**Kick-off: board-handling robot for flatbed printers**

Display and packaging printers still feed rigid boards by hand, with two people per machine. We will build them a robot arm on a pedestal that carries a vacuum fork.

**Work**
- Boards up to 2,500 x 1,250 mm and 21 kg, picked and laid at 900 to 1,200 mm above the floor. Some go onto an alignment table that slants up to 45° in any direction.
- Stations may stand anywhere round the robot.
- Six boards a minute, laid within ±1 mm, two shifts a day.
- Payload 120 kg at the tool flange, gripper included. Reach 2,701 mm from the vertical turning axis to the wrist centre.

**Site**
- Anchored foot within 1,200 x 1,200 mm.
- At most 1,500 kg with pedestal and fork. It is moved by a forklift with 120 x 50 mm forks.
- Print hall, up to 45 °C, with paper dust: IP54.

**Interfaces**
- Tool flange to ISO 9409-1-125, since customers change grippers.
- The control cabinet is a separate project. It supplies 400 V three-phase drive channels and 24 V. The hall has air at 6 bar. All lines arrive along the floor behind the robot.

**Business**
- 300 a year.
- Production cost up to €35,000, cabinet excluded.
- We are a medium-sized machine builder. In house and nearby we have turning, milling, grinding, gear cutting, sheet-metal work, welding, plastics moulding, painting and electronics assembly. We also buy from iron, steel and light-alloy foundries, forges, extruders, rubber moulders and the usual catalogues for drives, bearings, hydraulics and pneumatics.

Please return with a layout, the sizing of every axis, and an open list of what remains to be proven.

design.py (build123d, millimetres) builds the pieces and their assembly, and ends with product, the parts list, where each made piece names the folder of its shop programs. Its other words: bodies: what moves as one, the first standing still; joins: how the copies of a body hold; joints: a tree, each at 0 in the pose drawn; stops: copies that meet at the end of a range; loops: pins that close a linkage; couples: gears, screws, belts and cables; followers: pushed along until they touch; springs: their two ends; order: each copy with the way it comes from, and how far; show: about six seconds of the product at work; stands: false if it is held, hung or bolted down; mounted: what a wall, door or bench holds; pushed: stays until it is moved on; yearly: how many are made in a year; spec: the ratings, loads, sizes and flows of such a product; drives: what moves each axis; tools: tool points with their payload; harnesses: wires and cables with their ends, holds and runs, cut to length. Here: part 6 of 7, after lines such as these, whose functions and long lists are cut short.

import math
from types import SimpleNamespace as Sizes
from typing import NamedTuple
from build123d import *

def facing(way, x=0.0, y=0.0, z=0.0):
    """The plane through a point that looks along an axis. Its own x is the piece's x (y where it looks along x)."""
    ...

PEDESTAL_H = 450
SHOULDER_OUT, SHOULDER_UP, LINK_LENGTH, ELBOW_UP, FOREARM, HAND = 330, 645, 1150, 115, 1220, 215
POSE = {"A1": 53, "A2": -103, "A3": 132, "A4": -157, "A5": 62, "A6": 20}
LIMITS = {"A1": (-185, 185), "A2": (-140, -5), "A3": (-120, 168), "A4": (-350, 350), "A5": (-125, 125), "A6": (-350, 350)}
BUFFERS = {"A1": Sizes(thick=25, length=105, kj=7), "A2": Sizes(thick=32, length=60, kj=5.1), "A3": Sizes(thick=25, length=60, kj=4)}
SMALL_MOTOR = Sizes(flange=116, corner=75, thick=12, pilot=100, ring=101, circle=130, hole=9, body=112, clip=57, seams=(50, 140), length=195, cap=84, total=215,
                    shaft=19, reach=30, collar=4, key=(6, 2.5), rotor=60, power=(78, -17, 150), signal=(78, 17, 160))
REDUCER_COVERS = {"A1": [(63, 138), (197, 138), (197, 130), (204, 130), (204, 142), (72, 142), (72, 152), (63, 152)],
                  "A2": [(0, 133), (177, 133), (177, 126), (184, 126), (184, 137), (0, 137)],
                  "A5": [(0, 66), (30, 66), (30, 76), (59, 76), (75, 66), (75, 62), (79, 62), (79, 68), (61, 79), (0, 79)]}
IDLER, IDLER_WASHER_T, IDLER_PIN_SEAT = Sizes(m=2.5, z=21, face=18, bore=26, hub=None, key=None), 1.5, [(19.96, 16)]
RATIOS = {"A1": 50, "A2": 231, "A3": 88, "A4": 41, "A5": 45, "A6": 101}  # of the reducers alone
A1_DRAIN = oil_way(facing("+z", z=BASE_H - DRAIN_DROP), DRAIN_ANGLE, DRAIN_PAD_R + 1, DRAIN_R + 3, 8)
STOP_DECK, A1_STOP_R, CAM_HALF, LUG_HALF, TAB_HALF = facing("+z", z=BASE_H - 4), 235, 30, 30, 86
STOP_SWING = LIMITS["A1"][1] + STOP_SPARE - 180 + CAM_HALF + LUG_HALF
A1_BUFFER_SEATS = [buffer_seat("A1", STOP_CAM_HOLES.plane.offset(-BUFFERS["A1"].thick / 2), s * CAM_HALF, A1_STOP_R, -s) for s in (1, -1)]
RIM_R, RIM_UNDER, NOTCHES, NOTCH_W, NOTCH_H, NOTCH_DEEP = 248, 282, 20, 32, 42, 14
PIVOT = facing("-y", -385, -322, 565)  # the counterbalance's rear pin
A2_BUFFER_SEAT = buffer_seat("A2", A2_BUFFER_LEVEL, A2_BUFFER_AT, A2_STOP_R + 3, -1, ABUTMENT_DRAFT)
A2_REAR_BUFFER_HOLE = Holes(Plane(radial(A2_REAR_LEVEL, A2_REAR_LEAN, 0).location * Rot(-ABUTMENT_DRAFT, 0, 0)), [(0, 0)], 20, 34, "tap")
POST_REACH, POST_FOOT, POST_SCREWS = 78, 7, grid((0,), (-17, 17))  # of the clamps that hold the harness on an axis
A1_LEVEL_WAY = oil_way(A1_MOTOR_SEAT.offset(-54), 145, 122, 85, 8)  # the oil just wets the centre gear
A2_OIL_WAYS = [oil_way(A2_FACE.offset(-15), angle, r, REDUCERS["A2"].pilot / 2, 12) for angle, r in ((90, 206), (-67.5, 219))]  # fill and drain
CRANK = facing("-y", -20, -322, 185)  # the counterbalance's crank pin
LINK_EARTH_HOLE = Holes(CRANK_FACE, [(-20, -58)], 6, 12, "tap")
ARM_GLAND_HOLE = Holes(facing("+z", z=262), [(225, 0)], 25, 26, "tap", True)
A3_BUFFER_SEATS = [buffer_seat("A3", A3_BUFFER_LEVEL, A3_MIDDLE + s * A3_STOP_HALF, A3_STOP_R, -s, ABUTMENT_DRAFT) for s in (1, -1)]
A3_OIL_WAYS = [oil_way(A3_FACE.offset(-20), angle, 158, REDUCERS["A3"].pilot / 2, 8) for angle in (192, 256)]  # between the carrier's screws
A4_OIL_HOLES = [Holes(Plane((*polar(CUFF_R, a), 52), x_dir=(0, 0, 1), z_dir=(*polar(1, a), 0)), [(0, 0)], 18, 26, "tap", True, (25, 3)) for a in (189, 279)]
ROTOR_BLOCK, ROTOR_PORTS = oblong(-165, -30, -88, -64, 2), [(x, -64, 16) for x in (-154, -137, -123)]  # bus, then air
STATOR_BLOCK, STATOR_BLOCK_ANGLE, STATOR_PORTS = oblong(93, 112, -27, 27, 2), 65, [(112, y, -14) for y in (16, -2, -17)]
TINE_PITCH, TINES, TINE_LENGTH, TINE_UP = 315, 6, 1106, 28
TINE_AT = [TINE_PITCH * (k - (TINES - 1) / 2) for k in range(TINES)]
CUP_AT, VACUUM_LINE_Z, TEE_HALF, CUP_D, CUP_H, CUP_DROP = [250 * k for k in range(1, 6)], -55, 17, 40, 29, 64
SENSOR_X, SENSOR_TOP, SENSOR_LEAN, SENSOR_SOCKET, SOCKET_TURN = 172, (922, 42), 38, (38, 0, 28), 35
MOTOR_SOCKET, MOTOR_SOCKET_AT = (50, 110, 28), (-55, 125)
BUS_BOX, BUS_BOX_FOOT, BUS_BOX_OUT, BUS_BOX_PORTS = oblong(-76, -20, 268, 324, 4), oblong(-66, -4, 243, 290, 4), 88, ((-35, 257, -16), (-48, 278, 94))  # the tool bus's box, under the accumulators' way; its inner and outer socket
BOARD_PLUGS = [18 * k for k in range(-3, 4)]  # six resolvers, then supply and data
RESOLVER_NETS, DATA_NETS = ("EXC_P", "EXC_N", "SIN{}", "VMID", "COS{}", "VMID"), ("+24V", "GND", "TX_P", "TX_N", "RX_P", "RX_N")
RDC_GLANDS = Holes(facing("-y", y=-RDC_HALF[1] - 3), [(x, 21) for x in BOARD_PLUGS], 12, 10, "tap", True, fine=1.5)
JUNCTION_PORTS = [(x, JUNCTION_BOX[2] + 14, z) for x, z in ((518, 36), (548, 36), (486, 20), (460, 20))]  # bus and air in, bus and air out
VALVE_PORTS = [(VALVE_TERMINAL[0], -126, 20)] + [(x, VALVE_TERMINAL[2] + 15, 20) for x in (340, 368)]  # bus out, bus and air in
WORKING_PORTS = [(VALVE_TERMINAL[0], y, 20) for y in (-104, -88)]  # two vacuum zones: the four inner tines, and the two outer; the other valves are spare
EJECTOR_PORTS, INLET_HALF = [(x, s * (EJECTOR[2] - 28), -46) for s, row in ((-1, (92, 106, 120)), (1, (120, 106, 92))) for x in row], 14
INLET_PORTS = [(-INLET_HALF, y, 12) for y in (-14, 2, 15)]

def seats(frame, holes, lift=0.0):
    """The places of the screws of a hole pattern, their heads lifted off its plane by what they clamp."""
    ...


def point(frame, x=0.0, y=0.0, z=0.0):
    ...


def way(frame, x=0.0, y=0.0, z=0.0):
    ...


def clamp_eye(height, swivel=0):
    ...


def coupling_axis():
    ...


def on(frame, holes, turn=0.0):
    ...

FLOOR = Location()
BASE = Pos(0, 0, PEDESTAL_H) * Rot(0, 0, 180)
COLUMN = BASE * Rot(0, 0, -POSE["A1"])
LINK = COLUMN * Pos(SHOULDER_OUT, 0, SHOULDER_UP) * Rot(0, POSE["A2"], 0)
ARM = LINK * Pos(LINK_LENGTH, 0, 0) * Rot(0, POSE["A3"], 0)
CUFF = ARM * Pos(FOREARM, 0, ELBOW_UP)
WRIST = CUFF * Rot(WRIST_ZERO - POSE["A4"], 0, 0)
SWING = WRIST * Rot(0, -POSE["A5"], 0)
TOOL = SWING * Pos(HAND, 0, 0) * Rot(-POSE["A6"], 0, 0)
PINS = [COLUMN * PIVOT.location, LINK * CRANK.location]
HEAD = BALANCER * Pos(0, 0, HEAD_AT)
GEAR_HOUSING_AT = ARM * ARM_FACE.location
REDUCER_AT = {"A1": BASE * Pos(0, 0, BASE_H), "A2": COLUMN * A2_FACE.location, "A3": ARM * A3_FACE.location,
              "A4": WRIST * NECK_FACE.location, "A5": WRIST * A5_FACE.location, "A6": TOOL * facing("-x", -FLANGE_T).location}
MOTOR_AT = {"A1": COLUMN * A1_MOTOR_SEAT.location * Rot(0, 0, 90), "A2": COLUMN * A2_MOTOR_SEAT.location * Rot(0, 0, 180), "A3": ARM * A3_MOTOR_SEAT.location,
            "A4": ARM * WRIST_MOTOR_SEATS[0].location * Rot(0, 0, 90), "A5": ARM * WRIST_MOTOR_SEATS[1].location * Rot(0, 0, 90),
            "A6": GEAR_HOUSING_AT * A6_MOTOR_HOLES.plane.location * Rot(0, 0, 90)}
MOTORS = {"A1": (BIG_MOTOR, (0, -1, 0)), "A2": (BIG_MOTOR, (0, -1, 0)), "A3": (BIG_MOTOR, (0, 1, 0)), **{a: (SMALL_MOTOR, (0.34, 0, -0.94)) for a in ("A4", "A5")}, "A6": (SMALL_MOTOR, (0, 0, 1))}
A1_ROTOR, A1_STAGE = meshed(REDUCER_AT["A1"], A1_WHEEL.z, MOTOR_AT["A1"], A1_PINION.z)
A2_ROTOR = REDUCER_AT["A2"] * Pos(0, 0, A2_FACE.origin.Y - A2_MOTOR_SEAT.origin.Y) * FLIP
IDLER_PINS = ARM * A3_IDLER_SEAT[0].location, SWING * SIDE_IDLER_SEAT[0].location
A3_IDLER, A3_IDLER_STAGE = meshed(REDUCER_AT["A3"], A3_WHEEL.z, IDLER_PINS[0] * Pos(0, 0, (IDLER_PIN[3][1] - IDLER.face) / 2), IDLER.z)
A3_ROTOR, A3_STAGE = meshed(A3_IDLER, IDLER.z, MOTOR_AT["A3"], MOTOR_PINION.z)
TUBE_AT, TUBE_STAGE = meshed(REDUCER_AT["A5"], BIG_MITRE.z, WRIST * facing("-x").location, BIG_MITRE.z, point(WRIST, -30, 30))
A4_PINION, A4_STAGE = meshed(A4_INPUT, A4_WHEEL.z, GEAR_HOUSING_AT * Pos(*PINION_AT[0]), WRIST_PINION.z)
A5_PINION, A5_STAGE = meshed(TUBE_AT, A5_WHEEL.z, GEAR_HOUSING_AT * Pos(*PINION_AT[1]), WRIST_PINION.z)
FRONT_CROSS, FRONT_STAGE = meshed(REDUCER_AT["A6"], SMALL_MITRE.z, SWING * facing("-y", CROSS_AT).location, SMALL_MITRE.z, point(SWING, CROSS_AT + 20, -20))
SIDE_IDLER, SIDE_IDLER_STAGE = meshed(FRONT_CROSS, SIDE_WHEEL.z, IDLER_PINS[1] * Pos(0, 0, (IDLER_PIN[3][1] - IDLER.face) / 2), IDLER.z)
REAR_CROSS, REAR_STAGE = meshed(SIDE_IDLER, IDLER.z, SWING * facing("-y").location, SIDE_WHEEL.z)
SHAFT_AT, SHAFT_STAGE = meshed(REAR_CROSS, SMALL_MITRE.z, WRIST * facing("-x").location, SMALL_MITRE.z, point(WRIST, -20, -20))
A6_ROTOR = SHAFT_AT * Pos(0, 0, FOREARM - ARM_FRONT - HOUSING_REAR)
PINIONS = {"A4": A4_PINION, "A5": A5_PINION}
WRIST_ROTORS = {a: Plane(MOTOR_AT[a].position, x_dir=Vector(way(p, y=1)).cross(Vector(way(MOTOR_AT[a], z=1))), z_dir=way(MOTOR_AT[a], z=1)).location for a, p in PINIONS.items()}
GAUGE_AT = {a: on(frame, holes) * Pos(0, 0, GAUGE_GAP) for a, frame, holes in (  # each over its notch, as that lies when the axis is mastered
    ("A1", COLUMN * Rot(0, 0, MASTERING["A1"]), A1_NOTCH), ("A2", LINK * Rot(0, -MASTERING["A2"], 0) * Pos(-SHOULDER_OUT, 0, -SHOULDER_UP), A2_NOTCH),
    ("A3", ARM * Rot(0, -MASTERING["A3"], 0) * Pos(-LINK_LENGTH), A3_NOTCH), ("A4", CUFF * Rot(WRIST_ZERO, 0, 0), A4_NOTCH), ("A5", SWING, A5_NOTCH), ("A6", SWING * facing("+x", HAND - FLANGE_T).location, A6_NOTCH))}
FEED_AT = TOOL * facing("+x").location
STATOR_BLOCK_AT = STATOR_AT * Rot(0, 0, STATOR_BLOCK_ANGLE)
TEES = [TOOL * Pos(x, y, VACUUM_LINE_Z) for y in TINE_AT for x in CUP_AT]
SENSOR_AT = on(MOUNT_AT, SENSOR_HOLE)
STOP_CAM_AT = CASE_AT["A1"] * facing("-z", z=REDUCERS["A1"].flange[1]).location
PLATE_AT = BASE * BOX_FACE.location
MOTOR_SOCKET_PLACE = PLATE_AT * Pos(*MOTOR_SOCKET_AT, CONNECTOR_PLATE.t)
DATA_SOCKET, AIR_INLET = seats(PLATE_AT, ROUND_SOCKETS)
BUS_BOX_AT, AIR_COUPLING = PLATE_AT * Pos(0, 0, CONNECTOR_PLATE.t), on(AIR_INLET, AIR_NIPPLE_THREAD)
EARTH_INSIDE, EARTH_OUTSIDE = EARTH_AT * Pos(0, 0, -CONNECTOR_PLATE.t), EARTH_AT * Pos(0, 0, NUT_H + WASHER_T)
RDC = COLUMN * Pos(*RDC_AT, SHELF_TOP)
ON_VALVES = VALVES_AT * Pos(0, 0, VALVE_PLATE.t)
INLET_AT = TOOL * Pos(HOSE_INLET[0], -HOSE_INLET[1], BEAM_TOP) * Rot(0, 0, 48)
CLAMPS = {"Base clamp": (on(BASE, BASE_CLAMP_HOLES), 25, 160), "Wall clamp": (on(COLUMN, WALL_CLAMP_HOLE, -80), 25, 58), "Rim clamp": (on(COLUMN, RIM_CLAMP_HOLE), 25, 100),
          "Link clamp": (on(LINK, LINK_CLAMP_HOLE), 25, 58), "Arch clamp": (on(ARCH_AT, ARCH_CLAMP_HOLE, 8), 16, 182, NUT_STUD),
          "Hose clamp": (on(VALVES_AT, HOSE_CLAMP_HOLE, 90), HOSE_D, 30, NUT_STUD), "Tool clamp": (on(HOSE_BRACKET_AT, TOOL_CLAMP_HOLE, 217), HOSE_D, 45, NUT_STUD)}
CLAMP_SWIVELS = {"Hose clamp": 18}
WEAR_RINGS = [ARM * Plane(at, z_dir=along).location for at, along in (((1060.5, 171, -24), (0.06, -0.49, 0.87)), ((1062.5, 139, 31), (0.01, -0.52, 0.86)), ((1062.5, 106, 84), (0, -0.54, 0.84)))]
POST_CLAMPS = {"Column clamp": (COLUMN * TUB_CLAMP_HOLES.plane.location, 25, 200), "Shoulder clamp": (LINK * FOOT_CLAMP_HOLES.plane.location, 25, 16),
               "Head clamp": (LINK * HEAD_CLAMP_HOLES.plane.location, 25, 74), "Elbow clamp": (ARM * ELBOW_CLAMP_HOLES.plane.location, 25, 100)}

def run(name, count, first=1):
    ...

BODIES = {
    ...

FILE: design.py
    "wrist": [*run("Wear ring", len(WEAR_RINGS)), "A4 reducer carrier-1", "A5 reducer carrier-1", *run("Neck screw", 12), *run("A5 carrier screw", 10), *run("A5 carrier pin", 2), "A4 carrier O-ring-1", "A5 carrier O-ring-1",
        "Wrist neck-1", "Trunnion seal-1", "Neck sealing cap-1", "Tube front bearing outer-1", "Neck circlip-1", "Trunnion bearing outer-1", *run("A5 buffer", 2)],
    "A4 input": ["A4 reducer input-1", "A4 spur gear-1"],
    "A4 rotor": ["A4 motor rotor-1", "Connecting shaft-1", "Joint boot-1", "Boot shaft band-1", "Sleeve set screw with thread lock-1"],
    "swing": ["A5 reducer case-1", *run("A5 main bearing", 2), "A5 reducer cover-1", "A5 lip seal-1", "A6 reducer case-1", *run("A6 main bearing", 2),
        "A6 lip seal-1", *run("A5 case screw", 16), *run("A6 case screw", 10), *run("Wrist cap screw", 6), *run("Cartridge screw", 8),
        *run("Side cover screw", 8), "A6 case O-ring-1", *run("A5 oil plug", 2), "Swing housing-1", "Wrist cap-1", "Side cover-1",
        *run("Bearing cartridge", 2), "Trunnion bearing inner-1", *run("Front cross bearing outer", 2), *run("Rear cross bearing outer", 2),
        "Gauge post-2", "Gauge post-3", *run("Wrist gauge cartridge", 2, 2), "Side idler pin-1", *run("Idler thrust washer", 2, 3), "Feed-through stator-1",
        *run("Stator screw with thread lock", 2), "Hose bracket-1", *run("Hose bracket screw with thread lock", 2), "Tool clamp-1", "Tool clamp nut-1"],
    "A5 input": ["A5 reducer input-1", "Large mitre gear-1"],
    "A5 rotor": ["A5 motor rotor-1", "Connecting shaft-2", "Joint boot-2", "Boot shaft band-2", "Sleeve set screw with thread lock-2"],
    "fork": ["A6 reducer carrier-1", *run("Tool flange screw with thread lock", 12), "Tool flange-1", "Feed-through rotor-1", "Flange dowel-1", "A6 carrier pin-1", "Beam dowel-1", "Beam diamond pin-1",
        *run("Beam washer", 6), *run("Beam screw with thread lock", 6), "Beam hub plate-1", "Beam hood-1", "Beam floor-1", "Tine bar-1",
        *run("Tine bar upper screw with thread lock", 12), *run("Tine bar lower screw with thread lock", 12), *run("Hub plate screw", 5), *run("Tine", 6), *run("Tine screw", 18),
        *run("Tine tip", 6), *run("Cup plunger", 30), *run("Cup elbow", 6), *run("Hose grommet", 7), *run("Cup tee", 24), *run("Suction cup", 30),
        "Sensor plate-1", *run("Sensor plate screw with thread lock", 2), "Sheet sensor-1", *run("Sensor screw with thread lock", 2), "Sensor mount-1",
        "Vacuum ejector-1", "Ejector inlet-1", *run("Ejector screw", 2)],
    "A6 input": ["A6 reducer input-1", "Small mitre gear-1"],
    "A6 rotor": ["A6 motor rotor-1", "A6 centre shaft-1", "A6 coupling-1", "Coupling set screw with thread lock-1", "Small mitre gear-4",
        "Centre shaft bearing inner-1", "Centre shaft key-1", "Coupling key-1"],
    "A5 tube": ["A5 spur gear-1", "A5 tube shaft-1", "Large mitre gear-2", *run("Tube key", 2), "Tube front bearing inner-1", "Tube rear bearing inner-1",
        "Centre shaft bearing outer-1"],
    "front cross shaft": ["Small mitre gear-2", "Cross shaft-1", "Side gear-1", "Mitre key-1", "Side gear key-1", "Side gear washer-1", "Side gear screw with thread lock-1",
        *run("Front cross bearing inner", 2), "Cross shaft spacer-1"],
    "side idler": ["Idler gear-2", "Idler needle bearing-2"],
    "rear cross shaft": ["Small mitre gear-3", "Cross shaft-2", "Side gear-2", "Mitre key-2", "Side gear key-2", "Side gear washer-2", "Side gear screw with thread lock-2",
        *run("Rear cross bearing inner", 2), "Cross shaft spacer-2"],
    "A4 pinion": ["A4 pinion shaft-1", "Pinion key-1", "Pinion front bearing inner-1", "A4 pinion bearing inner-1", "Shaft circlip-1", "Pinion hub-1", "Hub set screw with thread lock-1", "Boot collar-1", "Boot hub band-1"],
    "A5 pinion": ["A5 pinion shaft-1", "Pinion key-2", "Pinion front bearing inner-2", "A5 pinion bearing inner-1", "Shaft circlip-2", "Pinion hub-2", "Hub set screw with thread lock-2", "Boot collar-2", "Boot hub band-2"],
    "stop ring": ["A1 stop ring-1", "A1 stop lug-1"],
}

# Supply rails, all from the cabinet, whose stop circuit cuts the drives and lets the brakes fall in:
#   400 V three-phase, one drive channel an axis: motor socket to each motor, at 1.3 N m/A 21 A lasting and 50 A peak (A1 to A3) or 7 A and 13 A (A4 to A6), with earth to each
#   earth: 16 mm2 to the base's bolt, 4 mm2 from there to the link arm; column and arm through their motors' flanges
#   24 V and up to 2 A a brake: motor socket to each motor's power plug
#   24 V 0.3 A and RS-422: data socket to the resolver board, which feeds and reads each resolver through a cable of its own
#   24 V 1 A and CAN: tool signal socket to junction box, valve terminal and, over the slip ring at A6, the ejector block, which ends the bus with 120 ohms; IO-Link from there to the sheet sensor
#   air at 6 bar: air inlet to junction box and valve terminal, from two valves through the feed-through at A6 to the ejectors; vacuum from each to its tine's five cups
# Motors and brakes have fine-stranded cores that lie loose in a closed polyurethane sleeve, their second insulation, from the motor socket to each plug.
# No cable is over 5.3 across, and the air goes in two 6 mm hoses: all bear 330 degrees a metre or more. The clamps are closed with each axis in the middle of its range.
# The stretch along the axis takes the twist: 580 for 185 degrees at A1, and 450 between two clamps for 144 at A3, both 320 degrees a metre
def plug(copy, by, frame, side="+z", **more):
    return {"on": copy, "by": by, "at": point(frame), "out": way(frame, *facing(side).z_dir), **more}


def motor_plug(axis, socket, by):
    sizes, out = MOTORS[axis]
    return plug(f"{axis} motor-1", by, MOTOR_AT[axis] * Plane(getattr(sizes, socket), z_dir=out).location, keyed="by length and label", **({"after": "A6 motor screw-1"} if axis == "A6" else {}))


def hold(frame, side, **more):
    return {"at": point(frame), "along": way(frame, *facing(side).z_dir), **more}


def clamped(*names):
    return {name: hold(CLAMPS[name][0] * clamp_eye(CLAMPS[name][2], CLAMP_SWIVELS.get(name, 0)), "+z", by=f"{name}-1") if name in CLAMPS else
            hold(POST_CLAMPS[name][0] * Pos(POST_REACH, 0, POST_CLAMPS[name][2]), "+z", by=f"{name}-1") for name in names}


def led(frame, *points):
    return [point(frame, *p) for p in points]


def tied(*via):
    return {"via": list(via), "cover": "ties"}


def sleeved(*via):
    return {"via": list(via), "cover": "sleeve"}


def cable(kind, start, end, nets, amps, colours, pins=(1, 1)):
    return {"kind": kind, "from": start, "to": end, "cores": [[net, str(pins[0] + k), str(pins[1] + k), colour, a] for k, (net, a, colour) in enumerate(zip(nets, amps, colours.split()))]}


def motor_wires(axis, pin):
    """M23 power plug: U on 1, V on 2, W on 6, earth on the leading contact 3, the brake on 4 and 5. The M40 plug's contacts are counted U, V, W, earth, plus, minus."""
    size, amps, contacts = (1.5, 7, (1, 2, 6, 3, 4, 5)) if MOTORS[axis][0] is SMALL_MOTOR else (6, 21, range(1, 7))
    cores = [*((f"{axis}_{phase}", size, colour, amps) for phase, colour in zip("UVW", ("black", "brown", "grey"))), ("PE", size, "green-yellow", 0),
             (f"{axis}_BRAKE", 0.75, "red", 2), (f"{axis}_BRAKE_0V", 0.75, "blue", 2)]
    return [[net, f"motors.{pin + k}", f"{axis} power.{contacts[k]}", f"{mm2} mm2 {colour} PTFE flex 600 V", a] for k, (net, mm2, colour, a) in enumerate(cores)]


def hose(d, start, end, colour="grey"):
    return {"kind": f"{colour} PU hose {d}x{round(0.7 * d)}", "d": d, "from": start, "to": end}


def bus(start, end, colour="black"):
    """CAN on M12, CiA 303-1: the screen lies on pin 1."""
    return cable(f"{colour} 2x2x0.25 twisted-pair screened robot cable", start, end, ("TOOL_24V", "TOOL_0V", "CAN_H", "CAN_L"), (1, 1, 0.05, 0.05), "red black white blue", (2, 2))


def jumper(name, after, start, end, line, length, *points):
    return {"name": name, "after": after, "ends": {"a": start, "b": end}, "runs": [["a", length, *points, "b"]], "cables": [line]}


SIGNAL_CABLE, SIGNAL_CORES = "green 6x0.14 screened robot cable", "white brown green yellow grey pink"
TWIN_HOSES = (1, -5.5), (2, 5.5)
ROBOT_HARNESS = {
    "name": "Robot", "after": "Valve screw-1",
    "ends": {
        "motors": plug("Motor socket-1", "heavy-duty 36", MOTOR_SOCKET_PLACE * Pos(0, 0, -14), "-z", amps=40, fitted_in_place=True),
        "data": plug("Data socket-1", "M17 6", DATA_SOCKET * Pos(0, 0, -16), "-z"), "tool": plug("Tool signal socket-1", "M12 5", BUS_BOX_AT * Pos(*BUS_BOX_PORTS[0]), "-z"),
        **{f"air {k}": plug("Air inlet-1", "fitting", AIR_INLET * Pos(aside, 0, -16), "-z") for k, aside in TWIN_HOSES},
        "earth": plug("Earth bolt-1", "ring M8", EARTH_INSIDE, "+y", row=way(PLATE_AT, z=-1)),
        "link earth": plug("Link earth screw-1", "ring M6", on(LINK, LINK_EARTH_HOLE), "+x", row=way(LINK, y=-1)),
        "tool out": plug("Junction box-1", "M12 5", ON_VALVES * Pos(*JUNCTION_PORTS[0]), "-y", fitted_in_place=True),
        **{f"air out {k}": plug("Junction box-1", "fitting", ON_VALVES * Pos(*JUNCTION_PORTS[1]) * Pos(aside), "-y") for k, aside in TWIN_HOSES},
        **{f"{a} power": motor_plug(a, "power", "M23 6" if MOTORS[a][0] is SMALL_MOTOR else "M40 6") for a in POSE}, **{f"{a} resolver": motor_plug(a, "signal", "M17 6") for a in POSE},
        **{f"J{k}": {"board": "Resolver board-1", "ref": f"J{k}", "fitted_in_place": True, "keyed": "each behind its own gland"} for k in range(1, 8)}},
    "holds": {
        **clamped("Base clamp", "Column clamp", "Arch clamp", "Wall clamp", "Rim clamp", "Shoulder clamp", "Link clamp", "Head clamp", "Elbow clamp"),
        **{f"gland {k}": hold(seat * Pos(0, 0, 12), "+z", by=f"Cable gland-{k}") for k, seat in enumerate(seats(RDC, RDC_GLANDS), 1)},
        "Arm gland": hold(on(ARM, ARM_GLAND_HOLE) * Pos(0, 0, 20), "+z", by="Arm gland-1"),
        "base": hold(BASE * Pos(-160, 0, 25), "+x"), "column": hold(COLUMN * Pos(0, 0, 732), "+z"), "wall": hold(COLUMN * Pos(-70, -90, 800) * Rot(0, 0, 48), "+x"),
        "arch": hold(COLUMN * Pos(-160, -69, 827), "+x"), "elbow": hold(ARM * Pos(0, 82, 0), "+y"), "arm": hold(ARM * Pos(345, 110, 288) * Rot(0, 0, 35) * Rot(0, 25, 0), "+x"),
        "spare length": hold(POST_CLAMPS["Elbow clamp"][0] * Pos(0, -12.5, 55), "+z", tie="Elbow clamp-1"), "A6": hold(ARM * Pos(280, 8, 105) * Rot(0, 30, 0), "+x")},
    "runs": [
        sleeved("motors", 265, "base"), ["data", 330, *led(BASE, (-310, -20, 140)), "base"], ["tool", 355, *led(BASE, (-315, 20, 160)), "base"],
        *[[f"air {k}", 385, *led(BASE, (-315, 62 - aside, 140)), "base"] for k, aside in TWIN_HOSES],
        ["earth", 350, *led(BASE, (-400, -30, 120), (-310, -25, 75)), "base"], ["Shoulder clamp", 190, *led(LINK, (15, -385, -25), (40, -350, -52)), "link earth"],
        sleeved("base", 42, "Base clamp", 775, *led(BASE, (-28, 0, 53), (0, 0, 120), (0, 0, 300), (0, 0, 550)), "Column clamp", 24, "column"),
        sleeved("column", 330, *led(COLUMN, (-3, 20, 775), (-8, 70, 775), (-5, 115, 705), (-25, 108, 630)), "A1 power"),
        sleeved("column", 570, *led(COLUMN, (-18, 10, 778), (-50, 50, 770), (-35, 65, 690), (10, 72, 620), (60, 85, 585), (130, 90, 550), (185, 112, 520)), "A2 power"),
        sleeved("column", 155, *led(COLUMN, (-18, -25, 785)), "wall", 335, *led(COLUMN, (-150, -170, 745), (-182, -196, 630)), "Wall clamp"),
        tied("wall", 285, *led(COLUMN, (-30, -45, 822), (-45, 5, 848), (-100, -35, 845)), "arch"), ["arch", 54, "Arch clamp"],
        ["arch", 445, *led(COLUMN, (-70, -20, 835), (-15, 70, 815), (-35, 98, 725)), "A1 resolver"],
        ["arch", 765, *led(COLUMN, (-50, -50, 845), (30, 20, 820), (30, 50, 720), (40, 65, 630), (130, 100, 575), (200, 150, 545), (230, 205, 555)), "A2 resolver"],
        *[leg for k, x in enumerate(BOARD_PLUGS, 1) for leg in (["Arch clamp", 450 - 10 * k, *led(RDC, (x / 2 + 30, 10, 150), (x, -110, 110), (x, -150, 60)), f"gland {k}"], [f"gland {k}", 58, f"J{k}"])],
        sleeved("Wall clamp", 490, *led(COLUMN, (-130, -200, 455), (0, -235, 425), (80, -315, 385)), "Rim clamp",
                 635, *led(COLUMN, (290, -385, 372), (360, -500, 470), (342, -475, 615)), "Shoulder clamp",
                 885, *led(LINK, (30, -255, 0), (130, -205, 0), (400, -235, 0), (520, -290, 0), (620, -390, 0)), "Link clamp",
                 495, *led(LINK, (880, -435, 0), (1060, -478, 0), (1128, -465, 0)), "Head clamp", 471, "Elbow clamp", 22, "elbow"),
        sleeved("elbow", 245, *led(ARM, (-25, 118, 0), (-70, 105, -25), (-62, 74, -75)), "A3 power"), ["elbow", 220, *led(ARM, (-18, 118, -22), (-38, 122, -62), (-15, 142, -100)), "A3 resolver"],
        *[sleeved("elbow", length, *led(ARM, (-28, 120, 20 + up / 2), (-70, 105, 48 + up), (-105, 76, 70 + up), (-150, y, 102 + up)), name) for name, length, y, up in
          (("A4 power", 300, 55, -8), ("A4 resolver", 310, 75, 8), ("A5 power", 345, 15, -8), ("A5 resolver", 390, 15, 8))],
        sleeved("elbow", 420, *led(ARM, (8, 120, -28), (0, 85, -62), (-50, 30, -70), (-100, 0, -30), (-112, -25, 25), (-80, -22, 50)), "spare length"),
        sleeved("spare length", 440, *led(ARM, (-45, 55, 60), (0, 62, 68), (50, 50, 88), (92, 53, 117), (128, 48, 156), (200, 25, 150)), "A6"),
        *[sleeved("A6", 270, *led(ARM, (400, y, 58)), name) for name, y in (("A6 power", 10), ("A6 resolver", -10))],
        ["elbow", 450, *led(ARM, (16, 120, 26), (50, 92, 76), (82, 52, 122), (115, 42, 162), (175, 12, 190), (222, 0, 225)), "Arm gland"],
        tied("Arm gland", 230, *led(ARM, (240, 15, 340), (285, 58, 335)), "arm"),
        ["arm", 262, *led(ARM, (440, 160, 245), (505, 172, 210)), "tool out"], *[["arm", 292 + aside, *led(ARM, (450, 155, 260 + aside), (535 + aside, 172, 210)), f"air out {k}"] for k, aside in TWIN_HOSES]],
    "wires": [["PE", "earth.1", "link earth.1", "4 mm2 green-yellow flex"], *[wire for k, a in enumerate(POSE) for wire in motor_wires(a, 6 * k + 1)]],
    "cables": [
        *[cable(SIGNAL_CABLE, f"J{k}", f"{a} resolver", [net.format(k) for net in RESOLVER_NETS], [0.05] * 6, SIGNAL_CORES) for k, a in enumerate(POSE, 1)],
        cable(SIGNAL_CABLE, "J7", "data", DATA_NETS, (0.3, 0.3, 0.05, 0.05, 0.05, 0.05), SIGNAL_CORES), bus("tool", "tool out", "grey"), *[hose(6, f"air {k}", f"air out {k}") for k, _ in TWIN_HOSES]],
}
TOOL_LINES = {"bus": "M12 5", "inner zone": "fitting", "outer zone": "fitting"}


def tool_ends(end, copy, frame, ports, side, **more):
    return {f"{line} {end}": plug(copy, by, frame * Pos(*port), side, **more) for (line, by), port in zip(TOOL_LINES.items(), ports)}


TOOL_CABLES = [bus("bus from", "bus to"), *[hose(8, f"{zone} zone from", f"{zone} zone to", "black") for zone in ("inner", "outer")]]
# The tool hose leaves its clamp downward, in front of the junction box, so that it winds only round cuff and neck: about one turn each way from the zero of A4. A6 turns in the feed-through
# Its loop holds the slack for the whole ranges of A4 and A5
HOSE_LOOP = [(598, 194, 55), (558, 229, -68), (544, 293, -184), (623, 361, -259), (749, 372, -234), (843, 327, -151), (910, 262, -54), (962, 189, 46), (1005, 105, 143), (1048, 16, 234), (1114, -69, 315)]
TOOL_HARNESS = {
    "name": "Tool hose", "after": "Sensor plate screw with thread lock-1",
    "ends": {**tool_ends("from", "Valve terminal-1", ON_VALVES, [VALVE_PORTS[0], *WORKING_PORTS], "-x"), **tool_ends("to", "Feed-through stator-1", STATOR_BLOCK_AT, STATOR_PORTS, "+x")},
    "holds": {**clamped("Hose clamp", "Tool clamp"), "bunch": hold(ON_VALVES * Pos(205, -185, 30), "+y"), "fan": hold(STATOR_BLOCK_AT * Pos(200, -50, -16), "+y")},
    "runs": [*[[f"{line} from", length, "bunch"] for line, length in zip(TOOL_LINES, (95, 140, 150))],
             tied("bunch", 565, *led(ARM, (240, 135, 235), (330, 100, 222), (460, 92, 218), (560, 110, 245), (600, 142, 240)), "Hose clamp"),
             {"via": ["Hose clamp", 1620, *led(ARM, *HOSE_LOOP), "Tool clamp"], "cover": "conduit 26"},
             sleeved("Tool clamp", 190, "fan"), *[["fan", length, f"{line} to"] for line, length in zip(TOOL_LINES, (95, 107, 99))]],
    "cables": TOOL_CABLES,
}
FORK_ENDS = {**tool_ends("from", "Feed-through rotor-1", FEED_AT, ROTOR_PORTS, "+y"), **tool_ends("to", "Ejector inlet-1", INLET_AT, INLET_PORTS, "-x", after="Sensor plate screw with thread lock-1")}
FORK_BUS = jumper("Fork bus", "Tool clamp nut-1", FORK_ENDS["bus from"], FORK_ENDS["bus to"], bus("a", "b"), 140)
FORK_HARNESS = {
    "name": "Fork lead", "after": "Tool clamp nut-1",
    "ends": {name: end for name, end in FORK_ENDS.items() if "zone" in name},
    "holds": {"tie": hold(TOOL * Pos(12, -145, 38), "+z")},
    "runs": [[f"{zone} zone {end}", length, "tie"] for end, lengths in (("from", (106, 109)), ("to", (107, 103))) for zone, length in zip(("inner", "outer"), lengths)],
    "cables": TOOL_CABLES[1:],
}
FLOOR_ENDS = {"motors": {**plug("Motor socket-1", "heavy-duty 36", MOTOR_SOCKET_PLACE * Pos(0, 0, MOTOR_SOCKET[2] + 90), amps=40), "drawn": "Motor cable plug-1"},
              "data": plug("Data socket-1", "M23 6", DATA_SOCKET * Pos(0, 0, 26)), "tool": plug("Tool signal socket-1", "M12 5", BUS_BOX_AT * Pos(*BUS_BOX_PORTS[1])),
              "air": plug("Air coupling-1", "fitting", AIR_COUPLING * coupling_axis() * Pos(0, 0, 96)), "earth": plug("Earth nut-1", "ring M8", EARTH_OUTSIDE, "+y", row=way(PLATE_AT, z=1))}
FLOOR_HARNESS = {
    "name": "Floor cables", "ends": {**FLOOR_ENDS, "cabinet": {"by": "open", "at": point(BASE, -810, -260, 25 - PEDESTAL_H), "out": way(BASE, y=1)}},
    "holds": {"gather": hold(BASE * Pos(-795, 0, -95), "+z")},
    "runs": [["motors", 370, *led(BASE, (-720, 35, 75)), "gather"], ["data", 490, *led(BASE, (-680, -20, 185), (-770, -10, 55)), "gather"], ["tool", 520, *led(BASE, (-710, 35, 235), (-790, 15, 85)), "gather"],
             ["air", 385, *led(BASE, (-690, 72, 122), (-770, 35, 20)), "gather"], ["earth", 455, *led(BASE, (-500, -30, 120), (-620, -25, 85), (-735, -12, -5)), "gather"],
             sleeved("gather", 530, *led(BASE, (-805, -10, -290), (-810, -110, -410)), "cabinet")],
    "wires": [["PE", "earth.1", "cabinet.1", "16 mm2 green-yellow flex"]],
    "cables": [{"kind": "black motor cable", "d": 24, "from": "motors", "to": "cabinet", "amps": 21}, {"kind": "green data cable", "d": 7, "from": "data", "to": "cabinet", "amps": 0.3},
               {"kind": "yellow bus cable", "d": 6, "from": "tool", "to": "cabinet", "amps": 1}, hose(10, "air", "cabinet", "black")],
}
CUP_FITTINGS = [copy for k in range(TINES) for copy in (*run("Cup tee", len(CUP_AT) - 1, k * (len(CUP_AT) - 1) + 1), f"Cup elbow-{k + 1}")]
HARNESSES = [
    ROBOT_HARNESS, TOOL_HARNESS, FORK_BUS, FORK_HARNESS, FLOOR_HARNESS,
    *[jumper(name, "Valve screw-1", plug("Junction box-1", by, ON_VALVES * Pos(*JUNCTION_PORTS[k]), "-y"), plug("Valve terminal-1", by, ON_VALVES * Pos(*VALVE_PORTS[k - 1]), "-y"), line, length)
      for k, name, by, line, length in ((2, "Valve bus", "M12 5", bus("a", "b"), 200), (3, "Valve air", "fitting", hose(10, "a", "b", "black"), 150))],
    jumper("Sensor lead", "Suction cup-1", plug("Vacuum ejector-1", "M12 4", TOOL * Pos(125, EJECTOR_PORTS[-1][1], -24), "+y"),
           plug("Sheet sensor-1", "M12 4", SENSOR_AT * Rot(0, 0, SOCKET_TURN) * Pos(*SENSOR_SOCKET), "+x", exit=way(SENSOR_AT, z=-1), fitted_in_place=True, after="Sensor plate screw with thread lock-1"),
           cable("black 4x0.25 cable", "a", "b", ("TOOL_24V", "SENSOR_OUT", "TOOL_0V", "IO_LINK"), (0.1, 0.05, 0.1, 0.05), "brown white blue black"),
           945, *led(TOOL, (125, 400, -15), (125, 765, -8), (168, 820, -24), (215, 828, -28), (255, 856, -42))),
    *[jumper(f"Tine feed {k + 1}", "Suction cup-1", plug("Vacuum ejector-1", "fitting", TOOL * Pos(*port), "+y" if y > 0 else "-y"), plug(CUP_FITTINGS[5 * k], "fitting", TEES[5 * k] * Pos(-TEE_HALF), "-x"),
             hose(6, "a", "b"), length, *led(TOOL, (port[0] + 10, y - math.copysign(36, y), -48), (168, y, -48)))
      for k, (y, port, length) in enumerate(zip(TINE_AT, EJECTOR_PORTS, (860, 520, 185, 185, 520, 860)))],
    *[jumper(f"Cup link {k}", "Suction cup-1", plug(CUP_FITTINGS[k - 1], "fitting", TEES[k - 1] * Pos(TEE_HALF), "+x"), plug(CUP_FITTINGS[k], "fitting", TEES[k] * Pos(-TEE_HALF), "-x"), hose(6, "a", "b"), 217)
      for k in range(len(TEES)) if k % len(CUP_AT)],
]

COPIES = [copy for copies in BODIES.values() for copy in copies]
AXES = list(POSE)


def every(*names):
    """All copies of the named pieces; a name with a number is that copy alone."""
    return [copy for name in names for copy in ([name] if name[0] == "@" else COPIES) if name in (copy, plain := copy.replace(" with thread lock", ""), plain.rpartition("-")[0])]


def put(names, frame, side, travel):
    return {"put": every(*names.split(", ")), "from": way(frame, *facing(side).z_dir), "travel": travel}


def steered(names, *moves):
    """Puts copies along straight moves (frame, side, travel), listed from their place outward."""
    return {"put": every(*names.split(", ")), "path": [[travel * v for v in way(frame, *facing(side).z_dir)] for frame, side, travel in moves]}


def each(names, frame, side, travel):
    return [put(name, frame, side, travel) for name in names.split("; ")]


def singly(names, frame, side, travel):
    return each("; ".join(every(*names.split("; "))), frame, side, travel)


def group(name, *steps):
    return {"group": name, "steps": [{"put": every(*step.split(", "))} if isinstance(step, str) else step for step in steps]}


def reducer(axis, with_input=True):
    return ", ".join(f"{axis} {part}" for part in ("reducer case", "reducer carrier", *["reducer input"] * with_input, "main bearing", "lip seal"))


def motor(axis):
    return f"{axis} motor, {axis} motor rotor"


def bearing(name, number=1):
    return f"{name} bearing inner-{number}, {name} bearing outer-{number}"


def plugs(axis, frame, ways):
    return [put(f"{axis} oil plug-{k}", on(frame, port), "+z", 20) for k, (port, *_) in enumerate(ways, 1)]


def buffers(axis, frame, patterns):
    return [step for k, holes in enumerate(patterns, 1)
            for step in each(f"{axis} buffer-{k}; {', '.join(run(f'{axis} buffer screw', 2, 2 * k - 1))}", frame * holes.plane.location, "+z", BUFFERS[axis].length + 15)]


def hinge(name, on_body, moves, frame, axis="+z", **more):
    return {"name": name, "type": "hinge", "on": on_body, "moves": moves, "at": point(frame), "axis": way(frame, *facing(axis).z_dir), **more}


def joined(how, host, *names):
    return [[copy, host, how] for copy in every(*names)]


def balancer_at(a2):
    """The counterbalance's tilt and length at an angle of A2."""
    span = (Pos(SHOULDER_OUT, 0, SHOULDER_UP) * Rot(0, a2, 0) * CRANK.location).position - PIVOT.origin
    return math.degrees(math.atan2(span.Z, span.X)), span.length


BALANCER_RANGES = [[pick(v) - now for pick in (min, max)] for v, now in zip(zip(*map(balancer_at, range(LIMITS["A2"][0] - 1, LIMITS["A2"][1] + 2))), balancer_at(POSE["A2"]))]
MAIN_AXES = [("base", "column", BASE * Pos(0, 0, RIM_UNDER), "-z"), ("column", "link arm", LINK * Pos(0, -65, 0), "+y"), ("link arm", "arm", ARM * Pos(0, -150, 0), "+y"),
             ("arm", "wrist", WRIST * Pos(-314, 0, 0), "-x"), ("wrist", "swing", SWING, "-y"), ("swing", "fork", TOOL * Pos(-45, 0, 0), "-x")]

SHAFTS = {  # body: the body that it turns on, and its frame at a bearing
    "A1 input": ("base", REDUCER_AT["A1"] * Pos(0, 0, 80)), "A1 rotor": ("column", A1_ROTOR), "A2 rotor": ("column", A2_ROTOR),
    "A3 input": ("arm", REDUCER_AT["A3"] * Pos(0, 0, 40)), "A3 idler": ("arm", A3_IDLER * Pos(0, 0, IDLER.face / 2)), "A3 rotor": ("arm", A3_ROTOR),
    "A4 input": ("wrist", REDUCER_AT["A4"] * Pos(0, 0, 60)), "A4 pinion": ("arm", A4_PINION), "A4 rotor": ("arm", WRIST_ROTORS["A4"]),
    "A5 input": ("wrist", REDUCER_AT["A5"] * Pos(0, 0, 25)), "A5 tube": ("wrist", TUBE_AT * Pos(0, 0, 45)), "A5 pinion": ("arm", A5_PINION), "A5 rotor": ("arm", WRIST_ROTORS["A5"]),
    "A6 input": ("fork", REDUCER_AT["A6"] * Pos(0, 0, 35)), "front cross shaft": ("swing", FRONT_CROSS * Pos(0, 0, 60)), "rear cross shaft": ("swing", REAR_CROSS * Pos(0, 0, 60)),
    "side idler": ("swing", SIDE_IDLER * Pos(0, 0, IDLER.face / 2)), "A6 rotor": ("arm", A6_ROTOR),
}
JOINTS = [
    *[hinge(a, *link, range=[end - POSE[a] for end in LIMITS[a]]) for a, link in zip(AXES, MAIN_AXES)],
    *[hinge(name, on_body, name, frame) for name, (on_body, frame) in SHAFTS.items()],
    hinge("A1 trailing stop", "base", "stop ring", BASE * STOP_DECK.location, range=[-STOP_SWING, STOP_SWING], lifts_off=True),  # it lies by its weight, captive 2.5 under the reducer
    hinge("balancer swing", "column", "cylinder", PINS[0] * Pos(0, 0, 30), range=BALANCER_RANGES[0]),
    {**hinge("balancer stroke", "cylinder", "rod", HEAD, range=BALANCER_RANGES[1]), "type": "slide"},
]
# An input runs in its reducer's carrier, and turns once more against the case.
# The wrist is a differential: the A5 motor also follows A4, and the A6 motor both A4 and A5. A couple and a drive's "with" name one joint only
UNIT_COUPLES = [("A2 rotor" if a == "A2" else f"{a} input", a, sense * RATIOS[a]) for a, sense in zip(AXES, (1, -1, -1, 1, 1, 1))]
ON_CASE = {a: 1 + 1 / ratio for a, ratio in RATIOS.items()}
GEAR_COUPLES = [
    ("A1 rotor", "A1 input", A1_STAGE * ON_CASE["A1"], "A1 pinion-1", "A1 centre gear-1"),
    ("A3 idler", "A3 input", A3_IDLER_STAGE, "Idler gear-1", "A3 centre gear-1"), ("A3 rotor", "A3 idler", A3_STAGE, "Motor pinion-1", "Idler gear-1"),
    ("A4 pinion", "A4 input", A4_STAGE * ON_CASE["A4"], "A4 pinion shaft-1", "A4 spur gear-1"),
    ("A4 rotor", "A4 pinion", -1, "Connecting shaft-1", "Pinion hub-1"),  # no gears but a roller joint; the two hinges point opposite ways
    ("A5 tube", "A5 input", TUBE_STAGE, "Large mitre gear-2", "Large mitre gear-1"), ("A5 pinion", "A5 tube", A5_STAGE, "A5 pinion shaft-1", "A5 spur gear-1"),
    ("A5 rotor", "A5 pinion", -1, "Connecting shaft-2", "Pinion hub-2"),  # the same joint
    ("front cross shaft", "A6 input", FRONT_STAGE * ON_CASE["A6"], "Small mitre gear-2", "Small mitre gear-1"),
    ("side idler", "front cross shaft", SIDE_IDLER_STAGE, "Idler gear-2", "Side gear-1"), ("rear cross shaft", "side idler", REAR_STAGE, "Side gear-2", "Idler gear-2"),
    ("A6 rotor", "rear cross shaft", SHAFT_STAGE, "Small mitre gear-4", "Small mitre gear-3"),
]
COUPLES = [
    *[{"follows": f, "drive": a, "ratio": ratio, "between": [f"{a} reducer input-1", f"{a} reducer {'cover' if a in REDUCER_COVERS else 'carrier'}-1"], "unit": True} for f, a, ratio in UNIT_COUPLES],
    *[{"follows": f, "drive": d, "ratio": ratio, "between": between} for f, d, ratio, *between in GEAR_COUPLES],
]
RATINGS = {"A1": (4900, 9000, 120), "A2": (5500, 13000, 115), "A3": (4000, 8000, 120), "A4": (1000, 1800, 190), "A5": (1050, 1800, 180), "A6": (600, 1000, 260)}  # N m, N m, degrees a second
DRIVES = [{"joint": a, "by": [f"{a} motor-1", f"{a} motor rotor-1"], "rated": rated, "peak": peak, "speed": speed, "brake": True, **({"with": AXES[k - 1]} if k > 3 else {})}
          for k, (a, (rated, peak, speed)) in enumerate(RATINGS.items())]
JOINS = [
    *joined("weld", "Pedestal floor plate-1", "Pedestal shell"), *joined("weld", "Pedestal top plate-1", "Pedestal shell"), ["Pedestal shell-1", "Pedestal shell-2", "weld"],  # MAG
    *joined("weld", "Beam hood-1", "Beam hub plate", "Beam floor"), ["Beam hub plate-1", "Beam floor-1", "weld"],  # TIG
    *[[tip, tine, "glue"] for tip, tine in zip(every("Tine tip"), every("Tine"))],
    *joined("press", "A1 stop cam-1", "Stop cam pin"), *joined("press", "Arm housing-1", "A3 carrier pin"), *joined("press", "A6 reducer carrier-1", "A6 carrier pin"),
    *joined("press", "Wrist neck-1", "A5 carrier pin"), *joined("press", "Feed-through rotor-1", "Beam dowel", "Beam diamond pin"),
    *joined("press", "A4 reducer case-1", "Gauge post-1"), *joined("press", "A6 reducer case-1", "Gauge post-2"), *joined("press", "Swing housing-1", "Gauge post-3"),
    ["A1 stop lug-1", "A1 stop ring-1", "weld"], *joined("press", "Tine bar-1", "Hose grommet"), ["Lid seal-1", "Converter box-1", "glue"],
    *joined("press", "Pedestal top plate-1", "Base pin", "Base diamond pin"), *joined("press", "Tool flange-1", "Flange dowel"), *joined("press", "A1 reducer carrier-1", "A1 cable tube"),
    *joined("press", "Rotating column-1", "A1 tube seal", "Pivot pin-1"), *joined("press", "Link arm-1", "A2 stop pin", "A3 stop pin", "Pivot pin-2"), *joined("press", "Arm housing-1", "A3 cable tube"),
    *joined("press", "Arm housing-1", "Idler pin-1"), *joined("press", "Swing housing-1", "Side idler pin-1"),
    *joined("press", "A1 motor rotor-1", "A1 pinion-1"), *joined("press", "A3 motor rotor-1", "Motor pinion-1"),
    *joined("press", "A1 reducer input-1", "A1 centre gear"), *joined("press", "A3 reducer input-1", "A3 centre gear"), *joined("press", "A4 reducer input-1", "A4 spur gear"),
    *joined("press", "A5 reducer input-1", "Large mitre gear-1"), *joined("press", "A6 reducer input-1", "Small mitre gear-1"),
    *joined("press", "A5 tube shaft-1", "Large mitre gear-2", "A5 spur gear", "Tube front bearing inner", "Tube rear bearing inner"),
    *joined("glue", "A5 tube shaft-1", "Centre shaft bearing outer-1"),  # retaining compound: the mitre gear over it closes the seat by 0.03
    *joined("press", "A6 centre shaft-1", "Small mitre gear-4", "Centre shaft bearing inner"),
    *joined("press", "Wrist neck-1", "Trunnion bearing outer", "Trunnion seal", "Neck sealing cap"),
    *joined("press", "Wrist gear housing-1", "Pinion seal"), *joined("glue", "Wrist gear housing-1", *(f"{a} pinion bearing outer" for a in PINIONS)),  # retaining compound
    *joined("press", "Cross shaft-1", "Small mitre gear-2", "Front cross bearing inner"), *joined("press", "Cross shaft-2", "Small mitre gear-3", "Rear cross bearing inner"),
    *joined("glue", "Bearing cartridge-1", "Trunnion bearing inner"),
    *[j for k, a in enumerate(PINIONS, 1) for j in joined("press", f"{a} pinion shaft-1", f"Pinion front bearing inner-{k}", f"{a} pinion bearing inner")],
    *[[f"{a}-{k}", f"{b}-{k}", how] for k in (1, 2) for a, b, how in (
        ("Boot hub band", "Boot collar", "clamp"), ("Boot collar", "Pinion hub", "press"), ("Boot shaft band", "Joint boot", "clamp"), ("Joint boot", "Connecting shaft", "press"))],
    *[j for k in (1, 2) for j in joined("press", f"Balancer eye-{k}", f"Eye bearing outer-{k}")],
    *joined("press", "Rod gland-1", "Rod seal", "Rod wiper"), *joined("press", "Piston-1", "Piston seal"),  # these seals are folded or stretched into their grooves
    *joined("clamp", "Bellows rear cuff-1", "Bellows rear clip"), *joined("press", "Rod gland-1", "Bellows rear cuff"),
    *joined("clamp", "Bellows front cuff-1", "Bellows front clip"), *joined("press", "Piston rod-1", "Bellows front cuff"),
]
ORDER = [
    # Pedestal, base and column
    {"put": every("Pedestal floor plate")}, *each("Pedestal shell-1; Pedestal shell-2; Pedestal top plate; Base pin, Base diamond pin", FLOOR, "+z", 450),
    *[group(f"{a} input shaft", f"{a} reducer input", put(f"{a} centre gear", REDUCER_AT[a], side, 30)) for a, side in (("A1", "+z"), ("A3", "-z"))],  # a reducer's input shaft comes loose with it
    group("A1 gear unit", reducer("A1", False), *each("A1 case O-ring; A1 reducer cover; A1 cable tube; @A1 input shaft", BASE, "+z", 330)),
    group("base frame", "Base", *each("A1 stop ring; A1 stop lug", BASE, "+z", 130), put("A1 drain plug", on(BASE, A1_DRAIN[0]), "+z", 20)),
    group("cam", "A1 stop cam", put("Stop cam pin", BASE, "+z", 30), *buffers("A1", STOP_CAM_AT, A1_BUFFER_SEATS)),
    group("turntable", "Rotating column", *each("A1 tube seal; @A1 gear unit; A1 case screw; @cam; Stop cam screw, A1 drain O-ring; @base frame", BASE, "-z", 300),
          *each("A1 carrier screw; Base clamp", BASE, "-z", 260)),
    *singly("@turntable; Base washer; Base bolt", BASE, "+z", 80), *singly("Forklift pocket left; Forklift pocket right; Pocket bolt", BASE, "+z", 40),
    group("connector panel", "Connector plate", put("Earth bolt", PLATE_AT, "-z", 40),
          *each("Motor socket, Data socket, Tool signal socket, Air inlet, Earth stud nut; Motor socket screw, Tool signal socket screw, Earth washer; Earth nut, Air coupling", PLATE_AT, "+z", 40)),
    *each("@connector panel; Connector plate screw; Motor cable plug", PLATE_AT, "+z", 60),  # the panel comes off once more while the harness is plugged to it
    put("A1 oil plug-1", COLUMN, "+z", 380), put("A1 level plug", on(COLUMN, A1_LEVEL_WAY[0]), "+z", 20), *plugs("A2", COLUMN, A2_OIL_WAYS),
    group("A1 drive", motor("A1"), put("Motor O-ring-1, A1 pinion-1", A1_ROTOR, "-z", 50), put("Pinion set screw-1", A1_ROTOR, "+y", 14)), *each("@A1 drive; A1 motor screw; Column clamp; Clamp foot screw-1, Clamp foot screw-2; Gauge cartridge-1", COLUMN, "+z", 400),
    put("Pivot pin-1, Wall clamp, Rim clamp", COLUMN, "-y", 360), put("A2 rear buffer", on(COLUMN, A2_REAR_BUFFER_HOLE), "+z", 40),
    *each("A2 front buffer; A2 buffer screw", COLUMN * A2_BUFFER_SEAT.plane.location, "+z", 70),
    # Link arm and arm housing
    group("link", "Link arm", *each(f"{reducer('A2')}, A2 reducer cover; {reducer('A3', False)}; A2 case screw, A3 case screw, A2 stop pin, A3 stop pin, A2 carrier O-ring, A3 carrier O-ring, A3 tube O-ring; @A3 input shaft; A3 cable tube", LINK, "+y", 200),
          *each("Pivot pin-2, Link earth screw, Shoulder clamp, Link clamp, Head clamp, Gauge cartridge-2; " + ", ".join(run("Clamp foot screw", 4, 3)), LINK, "-y", 120)),
    put("@link", COLUMN, "-y", 450), *each(f"A2 carrier screw, Motor O-ring-2; {motor('A2')}; A2 motor screw", COLUMN, "+y", 300),
    *[group(f"idler {k}", name, *each(f"Idler thrust washer-{2 * k}; Idler needle bearing-{k}; Idler gear-{k}; Idler thrust washer-{2 * k - 1}", pin, "-z", 40))
      for k, name, pin in zip((1, 2), ("Idler pin", "Side idler pin"), IDLER_PINS)],
    group("forearm", "Arm housing", put("A3 carrier pin", ARM, "-y", 30), put("@idler 1", ARM, "+y", 200), *buffers("A3", ARM, A3_BUFFER_SEATS), put("Gauge cartridge-3", GAUGE_AT["A3"], "+z", 70)),
    *each("@forearm; A3 carrier washer; A3 carrier screw; Elbow clamp; Clamp foot screw-7, Clamp foot screw-8", ARM, "+y", 300), *plugs("A3", ARM, A3_OIL_WAYS),
    group("A3 drive", motor("A3"), put("Motor O-ring-3, Motor pinion-1", A3_ROTOR, "-z", 50), put("Pinion set screw-2", A3_ROTOR, "+y", 14)), *each("@A3 drive; A3 motor screw", ARM, "+y", 300),
    # Counterbalance
    *[group(f"eye {k}", f"Balancer eye-{k}", put(bearing("Eye", k), PINS[0], "+z", 50)) for k in (1, 2)],
    group("gland", "Rod gland", put("Rod seal", HEAD, "-z", 20), *each("Rod wiper; Gland O-ring", HEAD, "+z", 30)),
    group("piston", "Piston", *each("Piston seal; Piston O-ring", HEAD, "+z", 40)),
    group("bellows", "Rod bellows, Bellows rear cuff, Bellows front cuff", put("Bellows rear clip", HEAD, "-z", 20), put("Bellows front clip", HEAD, "+z", 20)),
    group("counterbalance", "Cylinder head", put("@gland", HEAD, "-z", 70), *each("Gland circlip; Piston rod", HEAD, "+z", 320),
          *each("@piston; Barrel seal-2; Cylinder barrel; Barrel seal-1; Cylinder end cap; Eye shim; @eye 1; Port seal-1, Port seal-2; Accumulator", HEAD, "-z", 380),
          *each("Tie bolt, Valve seal; Filling valve, Relief valve; @bellows; @eye 2", HEAD, "+z", 340), *each("Port seal-3; Pressure gauge", HEAD, "+y", 30), put("Breather", HEAD, "+x", 30), put("Filling plug", HEAD, "-x", 30)),
    *each("@counterbalance; Pin retainer; Retainer screw", PINS[0], "+z", 120),
    # Boxes and brackets; then the harness is laid
    group("converter", "Converter box", put("Cable gland", RDC, "-y", 30), put("Vent plug", RDC, "+y", 30), *each("Resolver board; Board screw", RDC, "+z", 100)),
    *each("@converter; Converter box screw; Arch bracket; Arch bracket screw", COLUMN, "+z", 120), put("Arch clamp", COLUMN, "-y", 20), put("Arch clamp nut", COLUMN, "+y", 20), put("Arm gland", ARM, "+z", 30),
    *each("Valve plate; Valve plate screw; Valve terminal, Junction box, Hose clamp; Valve screw", ARM, "+y", 100), put("Hose clamp nut", ARM, "-y", 14),
    # Wrist, from the inside out. The A6 motor is plugged in front of the cuff, on leads whose spare length is then drawn back and tied under the elbow cover
    group("centre shaft", "A6 centre shaft", put(bearing("Centre shaft"), SHAFT_AT, "-z", 30), put("Centre shaft key", SHAFT_AT, "+x", 30), put("Small mitre gear-4", SHAFT_AT, "-z", 20)),
    *[group(f"{name} cartridge", f"Bearing cartridge-{3 - k}", put(bearing(f"{name} cross"), frame, "-z", 30), put(f"Cross shaft-{k}", frame, "-z", 110),
            *each(f"Cross shaft spacer-{k}; {bearing(f'{name} cross', 2)}", frame, "+z", 80), put(f"Mitre key-{k}, Side gear key-{k}", frame, "+x", 50), put(f"Small mitre gear-{k + 1}", frame, "-z", 20))
      for k, name, frame in ((1, "Front", FRONT_CROSS), (2, "Rear", REAR_CROSS))],
    *[group(f"{a} input shaft", f"{a} reducer input", put(gear, REDUCER_AT[a], "+z", 30)) for a, gear in (("A4", "A4 spur gear"), ("A6", "Small mitre gear-1"))],
    group("A4 gear unit", reducer("A4", False), put("@A4 input shaft", REDUCER_AT["A4"], "+z", 120)),
    group("A5 gear unit", reducer("A5"), put("Large mitre gear-1", REDUCER_AT["A5"], "-z", 30)),
    group("A6 gear unit", reducer("A6", False), put("A6 carrier pin", SWING, "+x", 30), put("@A6 input shaft", REDUCER_AT["A6"], "+z", 120)),
    group("flange", "Tool flange", put("Flange dowel", SWING, "+x", 30)),
    *[group(f"{a} pinion set", f"{a} pinion shaft", put(bearing("Pinion front", k), CUFF, "-x", 100)) for k, a in enumerate(PINIONS, 1)],
    group("gear case", "Wrist gear housing", put(bearing("Tube rear"), CUFF, "+x", 70), *each("Bore circlip; Bearing spacer", CUFF, "-x", 70),
          *each("@A4 pinion set; @A5 pinion set", CUFF, "+x", 150),
          *each(f"{bearing('A4 pinion')}; {bearing('A5 pinion')}; Shaft circlip; Pinion seal", CUFF, "-x", 50),
          put("Pinion key-1", A4_PINION, "+x", 20), put("Pinion key-2", A5_PINION, "+x", 20),
          *[put(f"A4 oil plug-{k}", on(GEAR_HOUSING_AT, holes), "+z", 30) for k, holes in enumerate(A4_OIL_HOLES, 1)]),
    group("wrist", "Wrist neck", *each(f"{bearing('Tube front')}; Neck circlip", WRIST, "+x", 130), put("A5 tube shaft", WRIST, "-x", 260),
          steered("Tube key-1", (TUBE_AT, "+x", 4), (WRIST, "+x", 110)), put("Tube key-2", TUBE_AT, "+x", 20),
          *each("Large mitre gear-2; @centre shaft; Neck sealing cap", WRIST, "+x", 520), put("Coupling key", SHAFT_AT, "+x", 30), *each(f"{bearing('Trunnion')}; Trunnion seal", WRIST, "-y", 60),
          *each("A4 carrier O-ring; @A4 gear unit", WRIST, "-x", 220), put("Neck screw", WRIST, "+x", 50), *each("A5 spur gear; @gear case", WRIST, "-x", 100)),
    group("A6 drive", motor("A6"), put("A6 motor O-ring, A6 coupling", A6_ROTOR, "-z", 40), put("Coupling set screw", A6_ROTOR, "-y", 10)),
    group("wrist with motor", "@wrist", *each("@A6 drive; A6 motor screw", CUFF, "-x", 240)),
